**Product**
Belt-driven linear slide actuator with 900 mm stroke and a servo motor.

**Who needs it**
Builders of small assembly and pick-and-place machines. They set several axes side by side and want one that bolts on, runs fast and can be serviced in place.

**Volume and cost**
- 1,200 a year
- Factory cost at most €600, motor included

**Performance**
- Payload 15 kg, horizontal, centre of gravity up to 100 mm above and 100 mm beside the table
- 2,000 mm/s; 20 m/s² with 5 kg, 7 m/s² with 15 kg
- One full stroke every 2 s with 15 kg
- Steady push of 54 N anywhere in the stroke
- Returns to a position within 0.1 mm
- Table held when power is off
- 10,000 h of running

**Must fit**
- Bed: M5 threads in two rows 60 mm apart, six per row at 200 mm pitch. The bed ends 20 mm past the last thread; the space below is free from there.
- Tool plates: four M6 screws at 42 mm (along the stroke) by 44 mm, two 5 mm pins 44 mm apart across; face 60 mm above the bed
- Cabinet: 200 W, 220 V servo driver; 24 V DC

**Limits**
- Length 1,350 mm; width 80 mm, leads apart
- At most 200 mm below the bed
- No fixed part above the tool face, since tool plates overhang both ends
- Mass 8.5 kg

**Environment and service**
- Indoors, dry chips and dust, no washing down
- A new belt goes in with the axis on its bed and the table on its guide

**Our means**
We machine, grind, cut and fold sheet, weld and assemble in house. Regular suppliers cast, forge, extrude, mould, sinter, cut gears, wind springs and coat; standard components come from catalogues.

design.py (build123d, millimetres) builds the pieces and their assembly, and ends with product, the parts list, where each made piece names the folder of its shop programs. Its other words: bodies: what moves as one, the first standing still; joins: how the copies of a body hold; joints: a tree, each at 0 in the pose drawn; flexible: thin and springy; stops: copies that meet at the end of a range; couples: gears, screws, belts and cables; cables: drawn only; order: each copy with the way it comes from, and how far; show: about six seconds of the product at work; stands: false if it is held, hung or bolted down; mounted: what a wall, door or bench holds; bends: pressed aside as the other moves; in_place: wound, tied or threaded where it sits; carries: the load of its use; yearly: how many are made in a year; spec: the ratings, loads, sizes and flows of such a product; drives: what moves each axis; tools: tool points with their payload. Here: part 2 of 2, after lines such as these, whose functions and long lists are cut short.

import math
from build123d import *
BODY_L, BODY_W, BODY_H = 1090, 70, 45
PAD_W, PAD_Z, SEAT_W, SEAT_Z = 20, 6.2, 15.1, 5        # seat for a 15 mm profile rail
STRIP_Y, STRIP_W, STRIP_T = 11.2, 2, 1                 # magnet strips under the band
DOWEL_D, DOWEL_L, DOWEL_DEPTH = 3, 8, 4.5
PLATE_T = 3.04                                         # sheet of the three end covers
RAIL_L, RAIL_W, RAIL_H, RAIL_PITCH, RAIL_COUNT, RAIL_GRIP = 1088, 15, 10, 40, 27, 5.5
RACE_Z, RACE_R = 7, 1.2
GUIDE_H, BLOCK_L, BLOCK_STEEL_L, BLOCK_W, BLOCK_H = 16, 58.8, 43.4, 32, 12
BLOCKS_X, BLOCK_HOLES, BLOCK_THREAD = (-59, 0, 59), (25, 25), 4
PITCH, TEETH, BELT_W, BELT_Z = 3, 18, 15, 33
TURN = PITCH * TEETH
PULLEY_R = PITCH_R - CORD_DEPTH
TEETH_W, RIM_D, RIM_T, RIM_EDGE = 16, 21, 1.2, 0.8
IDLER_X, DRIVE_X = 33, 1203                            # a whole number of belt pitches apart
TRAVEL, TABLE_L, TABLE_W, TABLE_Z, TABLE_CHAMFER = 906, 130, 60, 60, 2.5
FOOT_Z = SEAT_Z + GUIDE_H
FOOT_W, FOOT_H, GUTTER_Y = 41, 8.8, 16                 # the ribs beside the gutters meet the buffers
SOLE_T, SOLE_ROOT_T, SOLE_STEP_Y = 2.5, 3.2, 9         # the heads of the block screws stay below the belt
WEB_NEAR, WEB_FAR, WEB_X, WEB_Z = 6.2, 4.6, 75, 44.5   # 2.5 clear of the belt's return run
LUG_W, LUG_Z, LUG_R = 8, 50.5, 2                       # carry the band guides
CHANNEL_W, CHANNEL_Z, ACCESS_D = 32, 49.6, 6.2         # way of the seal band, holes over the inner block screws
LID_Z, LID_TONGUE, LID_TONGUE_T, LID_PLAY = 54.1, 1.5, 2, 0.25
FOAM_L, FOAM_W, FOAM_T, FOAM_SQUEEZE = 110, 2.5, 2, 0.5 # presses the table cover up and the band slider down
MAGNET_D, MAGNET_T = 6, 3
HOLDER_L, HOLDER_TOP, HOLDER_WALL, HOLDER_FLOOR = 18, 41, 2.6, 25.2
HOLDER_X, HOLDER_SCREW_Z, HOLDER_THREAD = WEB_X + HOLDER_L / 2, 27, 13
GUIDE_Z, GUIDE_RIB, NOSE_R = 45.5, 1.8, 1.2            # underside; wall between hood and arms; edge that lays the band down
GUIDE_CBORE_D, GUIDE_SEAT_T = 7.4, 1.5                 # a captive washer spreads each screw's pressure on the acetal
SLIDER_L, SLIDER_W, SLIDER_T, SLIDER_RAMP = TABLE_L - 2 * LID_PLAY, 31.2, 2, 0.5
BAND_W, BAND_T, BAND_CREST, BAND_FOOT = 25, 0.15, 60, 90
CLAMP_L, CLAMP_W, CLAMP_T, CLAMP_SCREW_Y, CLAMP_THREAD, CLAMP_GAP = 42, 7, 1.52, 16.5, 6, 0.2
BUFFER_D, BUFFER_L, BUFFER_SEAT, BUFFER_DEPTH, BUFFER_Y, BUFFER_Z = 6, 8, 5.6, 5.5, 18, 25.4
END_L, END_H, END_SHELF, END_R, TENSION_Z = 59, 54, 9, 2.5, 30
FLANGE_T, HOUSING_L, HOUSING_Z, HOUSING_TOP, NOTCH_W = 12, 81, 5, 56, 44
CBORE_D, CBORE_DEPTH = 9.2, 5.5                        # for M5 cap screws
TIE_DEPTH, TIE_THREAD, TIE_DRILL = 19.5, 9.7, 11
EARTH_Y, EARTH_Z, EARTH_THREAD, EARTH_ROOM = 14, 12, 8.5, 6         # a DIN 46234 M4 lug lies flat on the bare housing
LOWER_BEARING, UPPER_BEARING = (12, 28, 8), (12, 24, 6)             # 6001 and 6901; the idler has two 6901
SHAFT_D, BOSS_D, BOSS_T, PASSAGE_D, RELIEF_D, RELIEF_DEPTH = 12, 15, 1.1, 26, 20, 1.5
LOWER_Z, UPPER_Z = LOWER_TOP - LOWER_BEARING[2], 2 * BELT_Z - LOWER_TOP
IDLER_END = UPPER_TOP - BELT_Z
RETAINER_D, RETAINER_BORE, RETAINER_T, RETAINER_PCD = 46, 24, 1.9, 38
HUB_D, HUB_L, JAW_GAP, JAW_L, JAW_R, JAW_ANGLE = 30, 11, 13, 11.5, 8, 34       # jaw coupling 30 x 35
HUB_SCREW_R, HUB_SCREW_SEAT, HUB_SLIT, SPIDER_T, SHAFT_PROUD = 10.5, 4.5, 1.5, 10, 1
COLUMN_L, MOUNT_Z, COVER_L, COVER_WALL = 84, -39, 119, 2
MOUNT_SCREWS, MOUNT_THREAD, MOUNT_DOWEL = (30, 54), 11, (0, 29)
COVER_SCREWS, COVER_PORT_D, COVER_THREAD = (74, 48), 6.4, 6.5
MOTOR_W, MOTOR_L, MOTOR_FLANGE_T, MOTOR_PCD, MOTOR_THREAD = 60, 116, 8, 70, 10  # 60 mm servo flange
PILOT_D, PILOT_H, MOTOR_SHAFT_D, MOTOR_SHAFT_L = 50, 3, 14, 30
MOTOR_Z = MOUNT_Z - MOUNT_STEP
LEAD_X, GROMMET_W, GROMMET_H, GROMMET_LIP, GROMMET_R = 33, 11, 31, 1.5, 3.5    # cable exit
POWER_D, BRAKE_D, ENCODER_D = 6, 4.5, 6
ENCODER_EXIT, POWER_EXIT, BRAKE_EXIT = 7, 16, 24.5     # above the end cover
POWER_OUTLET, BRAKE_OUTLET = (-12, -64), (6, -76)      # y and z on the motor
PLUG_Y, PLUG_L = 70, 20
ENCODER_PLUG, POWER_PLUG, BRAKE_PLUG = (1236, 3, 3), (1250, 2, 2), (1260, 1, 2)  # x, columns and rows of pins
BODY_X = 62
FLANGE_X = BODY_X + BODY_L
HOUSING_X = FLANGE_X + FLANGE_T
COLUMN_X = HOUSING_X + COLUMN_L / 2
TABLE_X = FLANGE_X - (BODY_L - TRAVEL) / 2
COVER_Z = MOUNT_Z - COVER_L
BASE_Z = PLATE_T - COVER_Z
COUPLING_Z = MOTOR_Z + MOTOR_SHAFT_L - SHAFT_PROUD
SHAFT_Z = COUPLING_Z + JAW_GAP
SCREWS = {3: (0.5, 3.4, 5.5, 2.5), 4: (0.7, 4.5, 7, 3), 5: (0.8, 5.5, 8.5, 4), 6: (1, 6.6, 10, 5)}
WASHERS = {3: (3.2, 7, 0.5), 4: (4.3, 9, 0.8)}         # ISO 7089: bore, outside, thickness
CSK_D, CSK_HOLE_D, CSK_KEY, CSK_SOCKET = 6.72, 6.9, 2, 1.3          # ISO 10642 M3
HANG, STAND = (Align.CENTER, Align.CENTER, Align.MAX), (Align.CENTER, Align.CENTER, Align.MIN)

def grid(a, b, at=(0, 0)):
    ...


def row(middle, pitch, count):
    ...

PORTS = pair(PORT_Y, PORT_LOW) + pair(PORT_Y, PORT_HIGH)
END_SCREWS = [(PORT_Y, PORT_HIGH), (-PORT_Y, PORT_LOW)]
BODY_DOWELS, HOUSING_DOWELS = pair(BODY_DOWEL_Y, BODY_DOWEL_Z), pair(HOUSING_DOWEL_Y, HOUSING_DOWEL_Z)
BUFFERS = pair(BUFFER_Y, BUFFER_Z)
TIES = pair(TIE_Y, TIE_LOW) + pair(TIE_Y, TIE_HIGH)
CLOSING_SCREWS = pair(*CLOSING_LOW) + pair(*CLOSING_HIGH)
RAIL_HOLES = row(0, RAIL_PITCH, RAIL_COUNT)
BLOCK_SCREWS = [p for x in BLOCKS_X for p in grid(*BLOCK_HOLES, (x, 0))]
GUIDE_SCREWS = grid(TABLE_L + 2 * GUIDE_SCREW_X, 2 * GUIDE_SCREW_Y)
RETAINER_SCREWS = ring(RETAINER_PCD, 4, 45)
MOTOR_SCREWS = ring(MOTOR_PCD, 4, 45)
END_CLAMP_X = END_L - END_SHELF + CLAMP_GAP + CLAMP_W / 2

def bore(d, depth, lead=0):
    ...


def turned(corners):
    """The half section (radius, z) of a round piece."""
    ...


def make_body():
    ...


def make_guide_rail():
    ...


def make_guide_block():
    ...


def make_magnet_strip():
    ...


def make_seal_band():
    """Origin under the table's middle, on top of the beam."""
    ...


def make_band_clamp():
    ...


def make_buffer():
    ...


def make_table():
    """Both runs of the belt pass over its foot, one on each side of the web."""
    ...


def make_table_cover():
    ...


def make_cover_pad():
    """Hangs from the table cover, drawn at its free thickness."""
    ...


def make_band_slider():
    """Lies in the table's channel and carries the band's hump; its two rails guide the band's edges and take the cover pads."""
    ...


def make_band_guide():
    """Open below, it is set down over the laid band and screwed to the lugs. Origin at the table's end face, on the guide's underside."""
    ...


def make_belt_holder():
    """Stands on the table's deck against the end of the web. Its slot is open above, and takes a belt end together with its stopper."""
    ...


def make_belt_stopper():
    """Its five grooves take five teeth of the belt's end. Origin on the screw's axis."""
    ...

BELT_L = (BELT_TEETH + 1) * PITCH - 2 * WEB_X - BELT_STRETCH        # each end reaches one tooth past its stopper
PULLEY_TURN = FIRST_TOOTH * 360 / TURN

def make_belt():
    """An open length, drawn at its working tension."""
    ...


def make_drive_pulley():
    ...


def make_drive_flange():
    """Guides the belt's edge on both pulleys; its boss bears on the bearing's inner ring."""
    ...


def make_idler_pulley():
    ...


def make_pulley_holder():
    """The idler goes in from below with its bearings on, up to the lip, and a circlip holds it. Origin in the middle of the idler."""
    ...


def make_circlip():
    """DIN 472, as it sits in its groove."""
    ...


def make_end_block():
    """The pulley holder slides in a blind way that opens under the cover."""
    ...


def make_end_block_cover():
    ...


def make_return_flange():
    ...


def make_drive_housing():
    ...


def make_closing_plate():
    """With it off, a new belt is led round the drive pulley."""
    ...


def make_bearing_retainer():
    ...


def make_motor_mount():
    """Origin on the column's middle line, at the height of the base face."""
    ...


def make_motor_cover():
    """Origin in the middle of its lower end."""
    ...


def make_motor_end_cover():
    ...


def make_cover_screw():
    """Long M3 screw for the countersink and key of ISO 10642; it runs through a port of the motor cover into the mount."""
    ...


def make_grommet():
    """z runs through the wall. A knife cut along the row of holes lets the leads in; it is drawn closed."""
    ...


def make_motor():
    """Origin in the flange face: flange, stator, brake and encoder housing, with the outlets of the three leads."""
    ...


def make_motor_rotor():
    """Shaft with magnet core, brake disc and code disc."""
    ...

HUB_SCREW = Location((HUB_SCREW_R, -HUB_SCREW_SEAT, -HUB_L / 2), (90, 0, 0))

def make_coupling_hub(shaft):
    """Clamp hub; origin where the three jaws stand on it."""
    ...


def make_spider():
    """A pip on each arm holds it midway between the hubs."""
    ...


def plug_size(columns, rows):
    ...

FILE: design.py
def make_plug(columns, rows):
    """Keyed plug with a latch; its lead enters at y = 0."""
    width, height = plug_size(columns, rows)
    with BuildPart() as plug:
        Box(width, PLUG_L, height, align=(Align.CENTER, Align.MIN, Align.MIN))
        chamfer(plug.edges().filter_by(Axis.Y).group_by(Axis.Z)[-1].sort_by(Axis.X)[0], 1.5)
        with Locations((0, PLUG_L - 6, height)):
            Box(3, 10, 2, align=STAND)
        with Locations(*[Location((x, PLUG_L, z), (-90, 0, 0)) for x in row(0, 4, columns) for z in row(height / 2, 4, rows)]):
            bore(2.6, 8)
    return plug.part


def make_bearing_ring(size, inner):
    d, outside, width = size
    race = d + 0.32 * (outside - d)
    with BuildPart() as ring_:
        with BuildSketch():
            Circle((race if inner else outside) / 2)
            Circle((d if inner else race + 0.6) / 2, mode=Mode.SUBTRACT)
        extrude(amount=width)
        if not inner:
            chamfer(ring_.edges().filter_by(GeomType.CIRCLE).group_by(SortBy.RADIUS)[-1], 0.3)
    return ring_.part


def make_pin(d, length, edge):
    with BuildPart() as pin:
        Cylinder(d / 2, length, align=STAND)
        chamfer(pin.edges().filter_by(GeomType.CIRCLE), edge)
    return pin.part


def shank(d, length):
    return [(d / 2, 0.12 * d - length), (0.38 * d, -length), (0, -length)]


def make_cap_screw(d, length):
    head, key = SCREWS[d][2:]
    with BuildPart() as screw:
        revolve(turned([(0, d), (0.45 * head, d), (head / 2, 0.9 * d), (head / 2, 0), (d / 2, 0), *shank(d, length)]), Axis.Z)
        with BuildSketch(Plane.XY.offset(d)):
            RegularPolygon(key / 2, 6, major_radius=False)
        extrude(amount=-0.55 * d, mode=Mode.SUBTRACT)
    return screw.part


def make_pan_screw(d, length):
    head, height = {3: (5.6, 2.4), 4: (8, 3.1)}[d]
    with BuildPart() as screw:
        revolve(turned([(0, height), (head / 2, height, height / 2), (head / 2, 0), (d / 2, 0), *shank(d, length)]), Axis.Z)
        with Locations((0, 0, height)), PolarLocations(0, 2, angular_range=180):
            Box(0.55 * head, 0.2 * d, 0.6 * height, align=HANG, mode=Mode.SUBTRACT)
    return screw.part


def make_button_screw(length):
    """ISO 7380 M3."""
    with BuildPart() as screw:
        revolve(turned([(0, 1.65), (1.5, 1.65, 1.5), (2.85, 0.25), (2.85, 0), (1.5, 0), *shank(3, length)]), Axis.Z)
        with BuildSketch(Plane.XY.offset(1.65)):
            RegularPolygon(2 / 2, 6, major_radius=False)
        extrude(amount=-1.04, mode=Mode.SUBTRACT)
    return screw.part


def make_washer(d):
    hole, outside, thickness = WASHERS[d]
    with BuildPart() as washer:
        Cylinder(outside / 2, thickness, align=STAND)
        Hole(hole / 2)
    return washer.part


def make_countersunk_screw(length):
    with BuildPart() as screw:
        revolve(turned([(0, 0), (CSK_D / 2, 0), (1.5, 1.5 - CSK_D / 2), *shank(3, length)]), Axis.Z)
        with BuildSketch():
            RegularPolygon(CSK_KEY / 2, 6, major_radius=False)
        extrude(amount=-CSK_SOCKET, mode=Mode.SUBTRACT)
    return screw.part


def at(x, y=0, z=0, turn=(0, 0, 0)):
    """A place on the actuator, z counted from the base face."""
    return Location((x, y, BASE_Z + z), turn)


DOWN, TO_IDLER, TO_DRIVE, TO_FRONT, ACROSS = (180, 0, 0), (0, -90, 0), (0, 90, 0), (90, 0, 0), (90, 90, 0)
CSK_SINK = (CSK_HOLE_D - CSK_D) / 2

if __name__ == "__main__":
    block, strip, clamp, buffer = make_guide_block(), make_magnet_strip(), make_band_clamp(), make_buffer()
    guide, pad, holder, stopper, flange = make_band_guide(), make_cover_pad(), make_belt_holder(), make_belt_stopper(), make_drive_flange()
    inner_6901, outer_6901 = make_bearing_ring(UPPER_BEARING, True), make_bearing_ring(UPPER_BEARING, False)
    dowel = make_pin(DOWEL_D, DOWEL_L, 0.3)
    m3x6, m3x10, m5x16, m5x30 = make_cap_screw(3, 6), make_cap_screw(3, 10), make_cap_screw(5, 16), make_cap_screw(5, 30)
    m5x50, m5x70, pan_m3x6, pan_m4x8 = make_cap_screw(5, 50), make_cap_screw(5, 70), make_pan_screw(3, 6), make_pan_screw(4, 8)
    sunk_m3x8, button_m3x6 = make_countersunk_screw(8), make_button_screw(6)
    cover_screw, washer_m3 = make_cover_screw(), make_washer(3)
    pulley_hub, motor_hub = at(DRIVE_X, 0, SHAFT_Z, DOWN) * Rot(0, 0, 180), at(DRIVE_X, 0, COUPLING_Z)
    clamps, clamp_top = (BODY_X - END_L + END_CLAMP_X, FLANGE_X + FLANGE_T / 2), BODY_H + BAND_T + CLAMP_T
    idler_bearings, holders = (BELT_Z - IDLER_END, UPPER_Z), (TABLE_X - HOLDER_X, TABLE_X + HOLDER_X)
    rear = HOUSING_X + HOUSING_L
    assembly = Compound(children=[
        at(BODY_X) * make_body(),  # Body-1
        at(BODY_X + BODY_L / 2, 0, SEAT_Z) * make_guide_rail(),  # Guide rail-1
        *[at(BODY_X + BODY_L / 2 + x, 0, SEAT_Z + RAIL_GRIP) * m3x10 for x in RAIL_HOLES],  # Rail screw
        *[at(BODY_X + BODY_L / 2, y, BODY_H) * strip for y in (-STRIP_Y, STRIP_Y)],  # Magnet strip
        at(TABLE_X, 0, BODY_H) * make_seal_band(),  # Seal band-1
        *[at(x, 0, BODY_H + BAND_T) * clamp for x in clamps],  # Band clamp
        *[at(x, y, clamp_top) * washer_m3 for x in clamps for y in (-CLAMP_SCREW_Y, CLAMP_SCREW_Y)],  # Band clamp washer
        *[at(x, y, clamp_top + WASHERS[3][2]) * pan_m3x6 for x in clamps for y in (-CLAMP_SCREW_Y, CLAMP_SCREW_Y)],  # Band clamp screw
        *[at(x - DOWEL_L / 2, y, z, TO_DRIVE) * dowel for x in (BODY_X, FLANGE_X) for y, z in BODY_DOWELS],  # Dowel
        *[at(HOUSING_X - DOWEL_L / 2, y, z, TO_DRIVE) * dowel for y, z in HOUSING_DOWELS],  # Dowel
        at(DRIVE_X + MOUNT_DOWEL[0], MOUNT_DOWEL[1], HOUSING_Z - DOWEL_L / 2) * dowel,  # Dowel
        *[at(BODY_X - BUFFER_DEPTH, y, z, TO_DRIVE) * buffer for y, z in BUFFERS],  # Buffer
        *[at(FLANGE_X + BUFFER_DEPTH, y, z, TO_IDLER) * buffer for y, z in BUFFERS],  # Buffer

        at(TABLE_X) * make_table(),  # Table-1
        *[at(TABLE_X + x, 0, SEAT_Z) * block for x in BLOCKS_X],  # Guide block
        *[at(TABLE_X + x, y, FOOT_Z + SOLE_T) * button_m3x6 for x, y in BLOCK_SCREWS],  # Block screw
        at(TABLE_X, 0, LID_Z) * make_table_cover(),  # Table cover-1
        *[at(TABLE_X, way * (SLIDER_W - FOAM_W) / 2, LID_Z) * pad for way in (-1, 1)],  # Cover pad
        at(TABLE_X, 0, CHANNEL_Z) * make_band_slider(),  # Band slider-1
        at(TABLE_X - TABLE_L / 2, 0, GUIDE_Z, (0, 0, 180)) * guide,  # Band guide-1
        at(TABLE_X + TABLE_L / 2, 0, GUIDE_Z) * guide,  # Band guide-2
        *[at(TABLE_X + x, y, LUG_Z + GUIDE_SEAT_T) * washer_m3 for x, y in GUIDE_SCREWS],  # Guide washer
        *[at(TABLE_X + x, y, LUG_Z + GUIDE_SEAT_T + WASHERS[3][2]) * m3x6 for x, y in GUIDE_SCREWS],  # Guide screw
        *[at(x) * holder for x in holders],  # Belt holder
        *[at(TABLE_X + way * (WEB_X + HOLDER_L), 0, HOLDER_SCREW_Z, (0, 90 * way, 0)) * m5x30 for way in (-1, 1)],  # Holder screw
        *[at(x) * stopper for x in holders],  # Belt stopper
        *[at(x, 0, HOLDER_TOP) * pan_m4x8 for x in holders],  # Stopper screw
        at(TABLE_X, MAGNET_T - FOOT_W / 2, FOOT_Z + FOOT_H / 2, TO_FRONT) * make_pin(MAGNET_D, MAGNET_T, 0.2),  # Switch magnet-1
        at(IDLER_X, 0, BELT_Z) * make_belt(),  # Belt-1

        at(BODY_X - END_L) * make_end_block(),  # End block-1
        at(BODY_X - END_L - PLATE_T, 0, 0, ACROSS) * make_end_block_cover(),  # End block cover-1
        *[at(BODY_X - END_L - PLATE_T, y, z, TO_IDLER) * m5x70 for y, z in END_SCREWS],  # End block screw
        at(BODY_X - END_L - PLATE_T, 0, TENSION_Z, TO_IDLER) * make_cap_screw(4, 16),  # Tension screw-1
        at(IDLER_X, 0, BELT_Z) * make_pulley_holder(),  # Pulley holder-1
        at(IDLER_X, 0, BELT_Z - IDLER_END) * make_circlip(),  # Idler circlip-1
        at(IDLER_X, 0, BELT_Z, (0, 0, PULLEY_TURN)) * make_idler_pulley(),  # Idler pulley-1
        at(IDLER_X, 0, BELT_Z - TEETH_W / 2, DOWN) * flange,  # Idler flange-1
        at(IDLER_X, 0, BELT_Z + TEETH_W / 2) * flange,  # Idler flange-2
        *[at(IDLER_X, 0, z) * inner_6901 for z in idler_bearings],  # Idler bearing inner ring
        *[at(IDLER_X, 0, z) * outer_6901 for z in idler_bearings],  # Idler bearing outer ring

        at(FLANGE_X) * make_return_flange(),  # Return flange-1
        *[at(HOUSING_X - CBORE_DEPTH, y, z, TO_DRIVE) * m5x16 for y, z in PORTS],  # Flange screw
        at(HOUSING_X) * make_drive_housing(),  # Drive housing-1
        *[at(rear - TIE_DEPTH, y, z, TO_DRIVE) * m5x70 for y, z in TIES],  # Housing screw
        at(rear, 0, 0, ACROSS) * make_closing_plate(),  # Closing plate-1
        *[at(rear + PLATE_T - CSK_SINK, y, z, TO_DRIVE) * sunk_m3x8 for y, z in CLOSING_SCREWS],  # Closing plate screw
        at(rear, EARTH_Y, EARTH_Z, TO_DRIVE) * make_washer(4),  # Earth washer-1
        at(rear + WASHERS[4][2], EARTH_Y, EARTH_Z, TO_DRIVE) * pan_m4x8,  # Earth screw-1
        at(DRIVE_X, 0, BELT_Z, (0, 0, PULLEY_TURN)) * make_drive_pulley(),  # Drive pulley-1
        at(DRIVE_X, 0, BELT_Z - TEETH_W / 2, DOWN) * flange,  # Drive flange-1
        at(DRIVE_X, 0, BELT_Z + TEETH_W / 2) * flange,  # Drive flange-2
        at(DRIVE_X, 0, LOWER_Z) * make_bearing_ring(LOWER_BEARING, True),  # Lower bearing inner ring-1
        at(DRIVE_X, 0, LOWER_Z) * make_bearing_ring(LOWER_BEARING, False),  # Lower bearing outer ring-1
        at(DRIVE_X, 0, UPPER_Z) * inner_6901,  # Upper bearing inner ring-1
        at(DRIVE_X, 0, UPPER_Z) * outer_6901,  # Upper bearing outer ring-1
        at(DRIVE_X, 0, LOWER_Z - RETAINER_T) * make_bearing_retainer(),  # Bearing retainer-1
        *[at(DRIVE_X + x, y, LOWER_Z - RETAINER_T, DOWN) * m3x6 for x, y in RETAINER_SCREWS],  # Retainer screw
        pulley_hub * make_coupling_hub(SHAFT_D),  # Pulley hub-1
        motor_hub * make_coupling_hub(MOTOR_SHAFT_D),  # Motor hub-1
        *[place * HUB_SCREW * m3x10 for place in (pulley_hub, motor_hub)],  # Hub screw
        motor_hub * make_spider(),  # Spider-1

        at(COLUMN_X) * make_motor_mount(),  # Motor mount-1
        *[at(DRIVE_X + x, y, MOTOR_Z + CBORE_DEPTH, DOWN) * m5x50 for x, y in grid(*MOUNT_SCREWS)],  # Mount screw
        at(DRIVE_X, 0, MOTOR_Z) * make_motor(),  # Motor-1
        at(DRIVE_X, 0, MOTOR_Z) * make_motor_rotor(),  # Motor rotor-1
        *[at(DRIVE_X + x, y, MOTOR_Z - MOTOR_FLANGE_T, DOWN) * m5x16 for x, y in MOTOR_SCREWS],  # Motor screw
        at(COLUMN_X, 0, COVER_Z) * make_motor_cover(),  # Motor cover-1
        at(DRIVE_X + LEAD_X, (BODY_W - COVER_WALL) / 2, COVER_Z, TO_FRONT) * make_grommet(),  # Grommet-1
        at(COLUMN_X, 0, -BASE_Z) * make_motor_end_cover(),  # Motor end cover-1
        *[at(COLUMN_X + x, y, CSK_SINK - BASE_Z, DOWN) * cover_screw for x, y in grid(*COVER_SCREWS)],  # Cover screw
        Location((POWER_PLUG[0], PLUG_Y, 0)) * make_plug(*POWER_PLUG[1:]),  # Power plug-1
        Location((BRAKE_PLUG[0], PLUG_Y, 0)) * make_plug(*BRAKE_PLUG[1:]),  # Brake plug-1
        Location((ENCODER_PLUG[0], PLUG_Y, 0)) * make_plug(*ENCODER_PLUG[1:]),  # Encoder plug-1
    ])


def copies(name, last, first=1):
    return [f"{name}-{k}" for k in range(first, last + 1)]


def bearing(name, k=1):
    return [f"{name} bearing inner ring-{k}", f"{name} bearing outer ring-{k}"]


def made(name, material, finish, **more):
    return {name: {"folder": name.lower().replace(" ", "_"), "material": material, "finish": finish, **more}}


def put(names, way=None, travel=30):
    return {"put": [names] if isinstance(names, str) else names, **({"from": way, "travel": travel} if way else {})}


def point(x, y, z):
    return [x, y, BASE_Z + z]


def lead(d, finish, inside, exit_z, plug):
    """A motor lead: from its outlet, through the grommet, to its plug."""
    x, z = DRIVE_X + LEAD_X, COVER_Z + exit_z
    spots = [*inside, (point(x, BODY_W / 2 - 4, z), BACK), (point(x, BODY_W / 2 + 2, z), BACK), ([plug[0], PLUG_Y, plug_size(*plug[1:])[1] / 2], BACK)]
    return {"d": d, "finish": finish, "through": [["frame", spot, way] for spot, way in spots]}


ABOVE, BELOW, LEFT, RIGHT, FRONT, BACK = [0, 0, 1], [0, 0, -1], [-1, 0, 0], [1, 0, 0], [0, -1, 0], [0, 1, 0]
PROFILE, BAR, SHEET, GREY = "aluminium 6063-T6", "aluminium 6061-T6", "aluminium 5052-H32", "#949494 paint"
MOTOR = "AC servo motor 200 W 220 V 0.64 Nm 3000 rpm, 60 mm flange, with 24 V 8 W brake and 17-bit encoder"
THRUST, PEAK_THRUST = 74, 221
HUB_THREAD = [{"male": False, "d": 3, "pitch": 0.5, "from": [HUB_SCREW_R, HUB_SLIT / 2, -HUB_L / 2], "to": [HUB_SCREW_R, 9, -HUB_L / 2]}]

product = {
    "name": "Belt-driven linear slide actuator, 900 mm stroke",
    "yearly": 1200,
    "stands": False,
    "mounted": ["Body-1"],
    "pieces": {
        **made("Body", PROFILE, "aluminium"),
        **made("Band clamp", "stainless spring steel 301", "stainless steel"),
        **made("Table", BAR, "aluminium"),
        **made("Table cover", PROFILE, "aluminium"),
        **made("Band guide", "acetal (POM)", "#dcdcdc plastic"),
        **made("Band slider", "acetal (POM)", "#dcdcdc plastic"),
        **made("Belt holder", "mild steel S235", "zinc steel"),
        **made("Belt stopper", BAR, "aluminium"),
        **made("End block", PROFILE, GREY),
        **made("End block cover", SHEET, GREY),
        **made("Pulley holder", BAR, "aluminium"),
        **made("Idler pulley", BAR, "aluminium"),
        **made("Idler flange", BAR, "aluminium", folder="drive_flange"),
        **made("Return flange", BAR, GREY),
        **made("Drive housing", PROFILE, GREY),
        **made("Closing plate", SHEET, GREY),
        **made("Drive pulley", BAR, "aluminium"),
        **made("Drive flange", BAR, "aluminium"),
        **made("Bearing retainer", "stainless steel 304", "stainless steel"),
        **made("Motor mount", PROFILE, GREY),
        **made("Motor cover", PROFILE, "aluminium"),
        **made("Motor end cover", SHEET, "aluminium"),
        **made("Cover screw", "cold-heading steel C10C", "zinc steel"),
        **made("Grommet", "rubber NBR", "black rubber"),
        "Guide rail": {"bought": "linear ball guide rail MGNR15 x 1088", "material": "hardened steel", "finish": "steel", "grams": 1154},
        "Guide block": {"bought": "linear ball guide block MGN15H", "material": "hardened steel", "finish": "steel", "grams": 92,
                        "threads": [{"male": False, "d": 3, "pitch": 0.5, "from": [x, y, GUIDE_H], "to": [x, y, GUIDE_H - BLOCK_THREAD]} for x, y in grid(*BLOCK_HOLES)]},
        "Belt": {"bought": f"timing belt S3M, 15 mm wide, open length {BELT_L}", "material": "rubber CR", "finish": "black rubber", "grams": 84},
        "Seal band": {"bought": "stainless cover strip 25 x 0.15, cut to length", "material": "stainless spring steel 301", "finish": "chrome", "flexible": True},
        "Magnet strip": {"bought": "rubber magnet strip 2 x 1", "material": "rubber", "finish": "black rubber"},
        "Switch magnet": {"bought": "MAGNET 6x3"},
        "Cover pad": {"bought": "self-adhesive EPDM foam tape 2.5 x 2, 110 long", "material": "foam", "finish": "black rubber"},
        "Idler circlip": {"bought": "circlip for bores DIN 472 24 x 1.2", "material": "spring steel", "finish": "blackened steel", "flexible": True},
        "Buffer": {"bought": "urethane buffer 6 x 8", "material": "TPU", "finish": "black rubber"},
        "Motor": {"bought": MOTOR, "material": "aluminium", "finish": "black paint", "grams": 1030},
        "Motor rotor": {"bought": MOTOR, "material": "steel", "finish": "steel", "grams": 370},
        "Motor hub": {"bought": "jaw coupling 30 x 35, clamp hub, bore 14", "material": "aluminium", "finish": "aluminium", "threads": HUB_THREAD},
        "Pulley hub": {"bought": "jaw coupling 30 x 35, clamp hub, bore 12", "material": "aluminium", "finish": "aluminium", "threads": HUB_THREAD},
        "Spider": {"bought": "jaw coupling 30 x 35, polyurethane spider 98 Shore A", "material": "TPU", "finish": "black rubber"},
        "Power plug": {"bought": "keyed plug, 4 poles, 600 V 9 A", "material": "PA6", "finish": "white plastic"},
        "Brake plug": {"bought": "keyed plug, 2 poles, 600 V 9 A", "material": "PA6", "finish": "white plastic"},
        "Encoder plug": {"bought": "keyed plug, 9 poles, signal", "material": "PA6", "finish": "white plastic"},
        **{f"{name} bearing {side} ring": {"bought": f"BEARING {size}"} for name, size in (("Idler", 6901), ("Lower", 6001), ("Upper", 6901)) for side in ("inner", "outer")},
        "Dowel": {"bought": "ISO2338 3x8"},
        "Band clamp washer": {"bought": "ISO7089 M3"},
        "Guide washer": {"bought": "ISO7089 M3"},
        "Earth washer": {"bought": "ISO7089 M4"},
        # Rail, block, guide, holder, stopper, hub and retainer screws go in with medium thread lock.
        # The tension screw draws against the belt's pull; a polyamide patch on its thread (DIN 267-28) locks it at every setting.
        "Tension screw": {"bought": "ISO4762 M4x16", "finish": "zinc steel"},
        "Guide screw": {"bought": "ISO4762 M3x6", "finish": "zinc steel"},
        **{f"{name} screw": {"bought": size} for name, size in {
            "Rail": "ISO4762 M3x10", "Block": "ISO7380 M3x6", "Hub": "ISO4762 M3x10", "Retainer": "ISO4762 M3x6",
            "Holder": "ISO4762 M5x30", "Flange": "ISO4762 M5x16", "Motor": "ISO4762 M5x16", "Mount": "ISO4762 M5x50",
            "End block": "ISO4762 M5x70", "Housing": "ISO4762 M5x70", "Band clamp": "ISO7045 M3x6", "Stopper": "ISO7045 M4x8",
            "Earth": "ISO7045 M4x8", "Closing plate": "ISO10642 M3x8"}.items()},
    },
    # The pulley holder is drawn with the belt at its 136 N. From there its screw draws it 6 mm further out, which takes up 12 mm of belt,
    # or lets it 4.5 mm in, 1.5 past the slack belt. The belt runs with the table; it and the pulley holder stand with the frame
    "bodies": {
        "frame": ["Body-1"],
        "table": ["Table-1", "Table cover-1", "Band slider-1", "Switch magnet-1", *copies("Cover pad", 2), *copies("Guide block", 3), *copies("Block screw", 12),
                  *copies("Band guide", 2), *copies("Guide washer", 4), *copies("Guide screw", 4), *copies("Belt holder", 2), *copies("Holder screw", 2),
                  *copies("Belt stopper", 2), *copies("Stopper screw", 2)],
        "drive": ["Drive pulley-1", *copies("Drive flange", 2), "Lower bearing inner ring-1", "Upper bearing inner ring-1",
                  "Pulley hub-1", "Spider-1", "Motor hub-1", *copies("Hub screw", 2), "Motor rotor-1"],
        "idler": ["Idler pulley-1", *copies("Idler flange", 2), *copies("Idler bearing inner ring", 2)],
    },
    "joins": [
        *[[strip, "Body-1", "glue"] for strip in copies("Magnet strip", 2)],
        ["Switch magnet-1", "Table-1", "glue"],
        *[[pad, "Table cover-1", "glue"] for pad in copies("Cover pad", 2)],
        *[[dowel, "Body-1", "press"] for dowel in copies("Dowel", 4)],
        *[[dowel, "Return flange-1", "press"] for dowel in copies("Dowel", 6, 5)],
        ["Dowel-7", "Motor mount-1", "press"],
        *[[buffer, "End block-1", "press"] for buffer in copies("Buffer", 2)],
        *[[buffer, "Return flange-1", "press"] for buffer in copies("Buffer", 4, 3)],
        ["Idler circlip-1", "Pulley holder-1", "snap"],
        *[[inner, "Idler pulley-1", "press"] for inner in copies("Idler bearing inner ring", 2)],
        ["Lower bearing inner ring-1", "Drive pulley-1", "press"],
        ["Upper bearing inner ring-1", "Drive pulley-1", "press"],
        ["Pulley hub-1", "Drive pulley-1", "clamp"],
        ["Motor hub-1", "Motor rotor-1", "clamp"],
    ],
    "joints": [
        {"name": "travel", "type": "slide", "on": "frame", "moves": "table", "at": point(TABLE_X, 0, SEAT_Z + RACE_Z), "axis": LEFT, "range": [0, TRAVEL]},
        {"name": "motor", "type": "hinge", "on": "frame", "moves": "drive", "at": point(DRIVE_X, 0, BELT_Z), "axis": ABOVE},
        {"name": "idler", "type": "hinge", "on": "frame", "moves": "idler", "at": point(IDLER_X, 0, BELT_Z), "axis": ABOVE},
    ],
    "stops": [{"joint": "travel", "at": 0, "between": ["Table-1", "Buffer-3"]}, {"joint": "travel", "at": TRAVEL, "between": ["Table-1", "Buffer-1"]}],
    "couples": [
        {"follows": "motor", "drive": "travel", "ratio": -360 / TURN, "between": ["Drive pulley-1", "Belt stopper-2"], "belt": "Belt-1"},
        {"follows": "idler", "drive": "travel", "ratio": -360 / TURN, "between": ["Idler pulley-1", "Belt stopper-1"], "belt": "Belt-1"},
    ],
    # Only the slider and the two guides touch the band: they carry its hump along, clear of the table
    "bends": [["Seal band-1", mover] for mover in ("Band slider-1", "Band guide-1", "Band guide-2", "Table-1")],
    # 0.64 N m rated and 1.9 N m peak on the pitch radius of 8.59 mm; 2000 mm/s is 2222 rpm.
    "drives": [{"joint": "travel", "by": ["Motor-1", "Motor rotor-1"], "rated": THRUST, "peak": PEAK_THRUST, "speed": 2000, "brake": True}],
    "tools": [{"on": "Table-1", "at": point(TABLE_X, 0, TABLE_Z), "payload_kg": 15}],
    "carries": [{"on": ["Table-1"], "newtons": 150}],
    # The servo driver stands in a cabinet of its own; all three leads end in keyed plugs for its cables.
    #   Supply: 220 V through the cabinet's 6 A breaker to the driver, which trips on overload; 24 V DC through a 1 A fuse.
    #   Motor: driver's U, V, W and earth, 220 V, 1.1 A rated, 3.3 A peak; power lead 4 x 0.5 mm2, 9 A plug.
    #   Brake: driver's brake relay with surge suppressor, 24 V DC, 0.33 A; brake lead 2 x 0.3 mm2. It closes without current.
    #   Encoder: driver's encoder input, 5 V DC, 0.2 A and a serial pair; shielded encoder lead.
    #   Stop: the cabinet's stop button works a safety relay. The driver brakes the table to rest under torque; after 0.3 s the relay
    #   opens its safe-torque-off input and the mains contactor, and drops the brake. If the mains fail, its dynamic brake shorts the motor.
    #   Limits: the driver's, 3 mm inside each pair of buffers, which give 2.5 mm and take homing and jogging speeds.
    #   Earth: the power lead's earth core on the motor's frame, and the M4 earth screw on the drive housing.
    #   Heat: the motor loses about 25 W, which its flange passes to mount, housing and beam; its cover has no vents.
    #   Homing: against the buffers at the drive end, then to the encoder's index; the table's magnet serves optional switches.
    "cables": [
        lead(POWER_D, "black rubber", [(point(DRIVE_X + LEAD_X, POWER_OUTLET[0], MOTOR_Z + POWER_OUTLET[1]), BELOW)], POWER_EXIT, POWER_PLUG),
        lead(BRAKE_D, "black rubber", [(point(DRIVE_X + LEAD_X, BRAKE_OUTLET[0], MOTOR_Z + BRAKE_OUTLET[1]), BELOW)], BRAKE_EXIT, BRAKE_PLUG),
        lead(ENCODER_D, "black rubber", [(point(DRIVE_X + LEAD_X, 4, COVER_Z + ENCODER_EXIT), BACK)], ENCODER_EXIT, ENCODER_PLUG),
    ],
    "order": [
        put("Body-1"),

        put("Guide rail-1", ABOVE, 50),
        put(copies("Rail screw", RAIL_COUNT), ABOVE, 50),
        put(copies("Magnet strip", 2), ABOVE),
        put(copies("Dowel", 2), LEFT),
        put(copies("Dowel", 4, 3), RIGHT),
        {"group": "flange", "steps": [put("Return flange-1"), put(copies("Buffer", 4, 3), LEFT), put(copies("Dowel", 6, 5), RIGHT)]},
        put("@flange", RIGHT),
        put(copies("Flange screw", 4), RIGHT),
        put("Drive housing-1", RIGHT),
        put(copies("Housing screw", 4), RIGHT, 100),
        {"group": "drive shaft", "steps": [
            put("Drive pulley-1"), put("Drive flange-1", BELOW), put("Drive flange-2", ABOVE),
            put(bearing("Lower"), BELOW), put(bearing("Upper"), ABOVE), put("Bearing retainer-1", BELOW),
            put("Pulley hub-1", BELOW), put("Hub screw-1", FRONT), put("Spider-1", BELOW)]},
        put("@drive shaft", BELOW, 60),
        put(copies("Retainer screw", 4), BELOW, 40),
        # All three blocks are pushed against the table's near shoulder while their screws are tightened.
        {"group": "carriage", "steps": [
            put("Table-1"), put("Guide block-1", BELOW), put("Guide block-2", BELOW), put("Guide block-3", BELOW), put(copies("Block screw", 12), ABOVE, 50), put("Switch magnet-1", FRONT),
            put("Belt holder-1", LEFT), put("Holder screw-1", LEFT, 40), put("Belt holder-2", RIGHT), put("Holder screw-2", RIGHT, 40)]},
        put("@carriage", LEFT, 1180),
        {"group": "end block", "steps": [put("End block-1"), put(copies("Buffer", 2), RIGHT)]},
        put("@end block", LEFT),
        {"group": "idler wheel", "steps": [
            put("Idler pulley-1"), put("Idler flange-1", BELOW), put("Idler flange-2", ABOVE), put(bearing("Idler", 1), BELOW), put(bearing("Idler", 2), ABOVE)]},
        {"group": "tensioner", "steps": [put("Pulley holder-1"), put("@idler wheel", BELOW, 45), put("Idler circlip-1", BELOW)]},
        put("@tensioner", LEFT, 55),
        # With both end covers off, the pulley holder slides out and the drive pulley lies open, so the open belt is led round both.
        # Its ends are pushed into the belt holders, and the stoppers go in from above, through the slot.
        {"put": ["Belt-1"], "in_place": "threaded"},
        put(copies("Belt stopper", 2), ABOVE, 40),
        put(copies("Stopper screw", 2), ABOVE, 40),
        put("End block cover-1", LEFT),
        put(copies("End block screw", 2), LEFT, 80),
        put("Tension screw-1", LEFT),
        put("Closing plate-1", RIGHT),
        put([*copies("Closing plate screw", 4), "Earth washer-1"], RIGHT),
        put("Earth screw-1", RIGHT),
        {"group": "mount", "steps": [put("Motor mount-1"), put("Dowel-7", ABOVE)]},
        put("@mount", BELOW),
        put(copies("Mount screw", 4), BELOW, 70),
        {"group": "motor", "steps": [put(["Motor-1", "Motor rotor-1"]), put("Motor hub-1", ABOVE), put("Hub screw-2", FRONT)]},
        put("@motor", BELOW, 60),
        put(copies("Motor screw", 4), BELOW, 130),
        put("Motor cover-1", BELOW, 130),
        put("Grommet-1", BELOW, 40),
        put("Motor end cover-1", BELOW),
        put(copies("Cover screw", 4), BELOW, 140),
        # The plugs come crimped to the motor's leads
        put(["Power plug-1", "Brake plug-1", "Encoder plug-1"], BACK),
        # The rail's two grooves are greased through the open slot, now and at each service; then the band is laid on from above.
        put("Band slider-1", ABOVE),
        put("Seal band-1", ABOVE),
        {"group": "lid", "steps": [put("Table cover-1"), put(copies("Cover pad", 2), BELOW)]},
        put("@lid", LEFT, 140),
        put(copies("Band guide", 2), ABOVE),
        put(copies("Guide washer", 4), ABOVE),
        put(copies("Guide screw", 4), ABOVE),
        put(copies("Band clamp", 2), ABOVE),
        put(copies("Band clamp washer", 4), ABOVE),
        put(copies("Band clamp screw", 4), ABOVE),
    ],
    "show": [
        {"move": {"travel": TRAVEL - 3}, "seconds": 1.6},
        {"move": {"travel": 600}, "seconds": 0.8},
        {"move": {"travel": 300}, "seconds": 0.8},
        {"move": {"travel": 750}, "seconds": 1.2},
        {"move": {"travel": 0}, "seconds": 1.6},
    ],
    "spec": {
        "grams": 8100, "volts": 220, "watts": 200,
        "mates": [["Table-1", "M6"]],
        "work": [{"drive": "travel", "by": "motor", "out": "travel", "travel": 900, "newtons": 54, "rated": THRUST}],
        # Payload, and the belt's pull at peak thrust with as much tension: on the end of its short run, and on the idler
        "loads": [{"on": "Table-1", "newtons": 150, "way": BELOW, "at": point(TABLE_X, 0, TABLE_Z)},
                  {"on": "Belt stopper-2", "newtons": 2 * PEAK_THRUST, "way": RIGHT, "at": point(TABLE_X + HOLDER_X, -PULLEY_R, BELT_Z)},
                  {"on": "Idler pulley-1", "newtons": 3 * PEAK_THRUST, "way": RIGHT, "at": point(IDLER_X, 0, BELT_Z)}],
    },
}
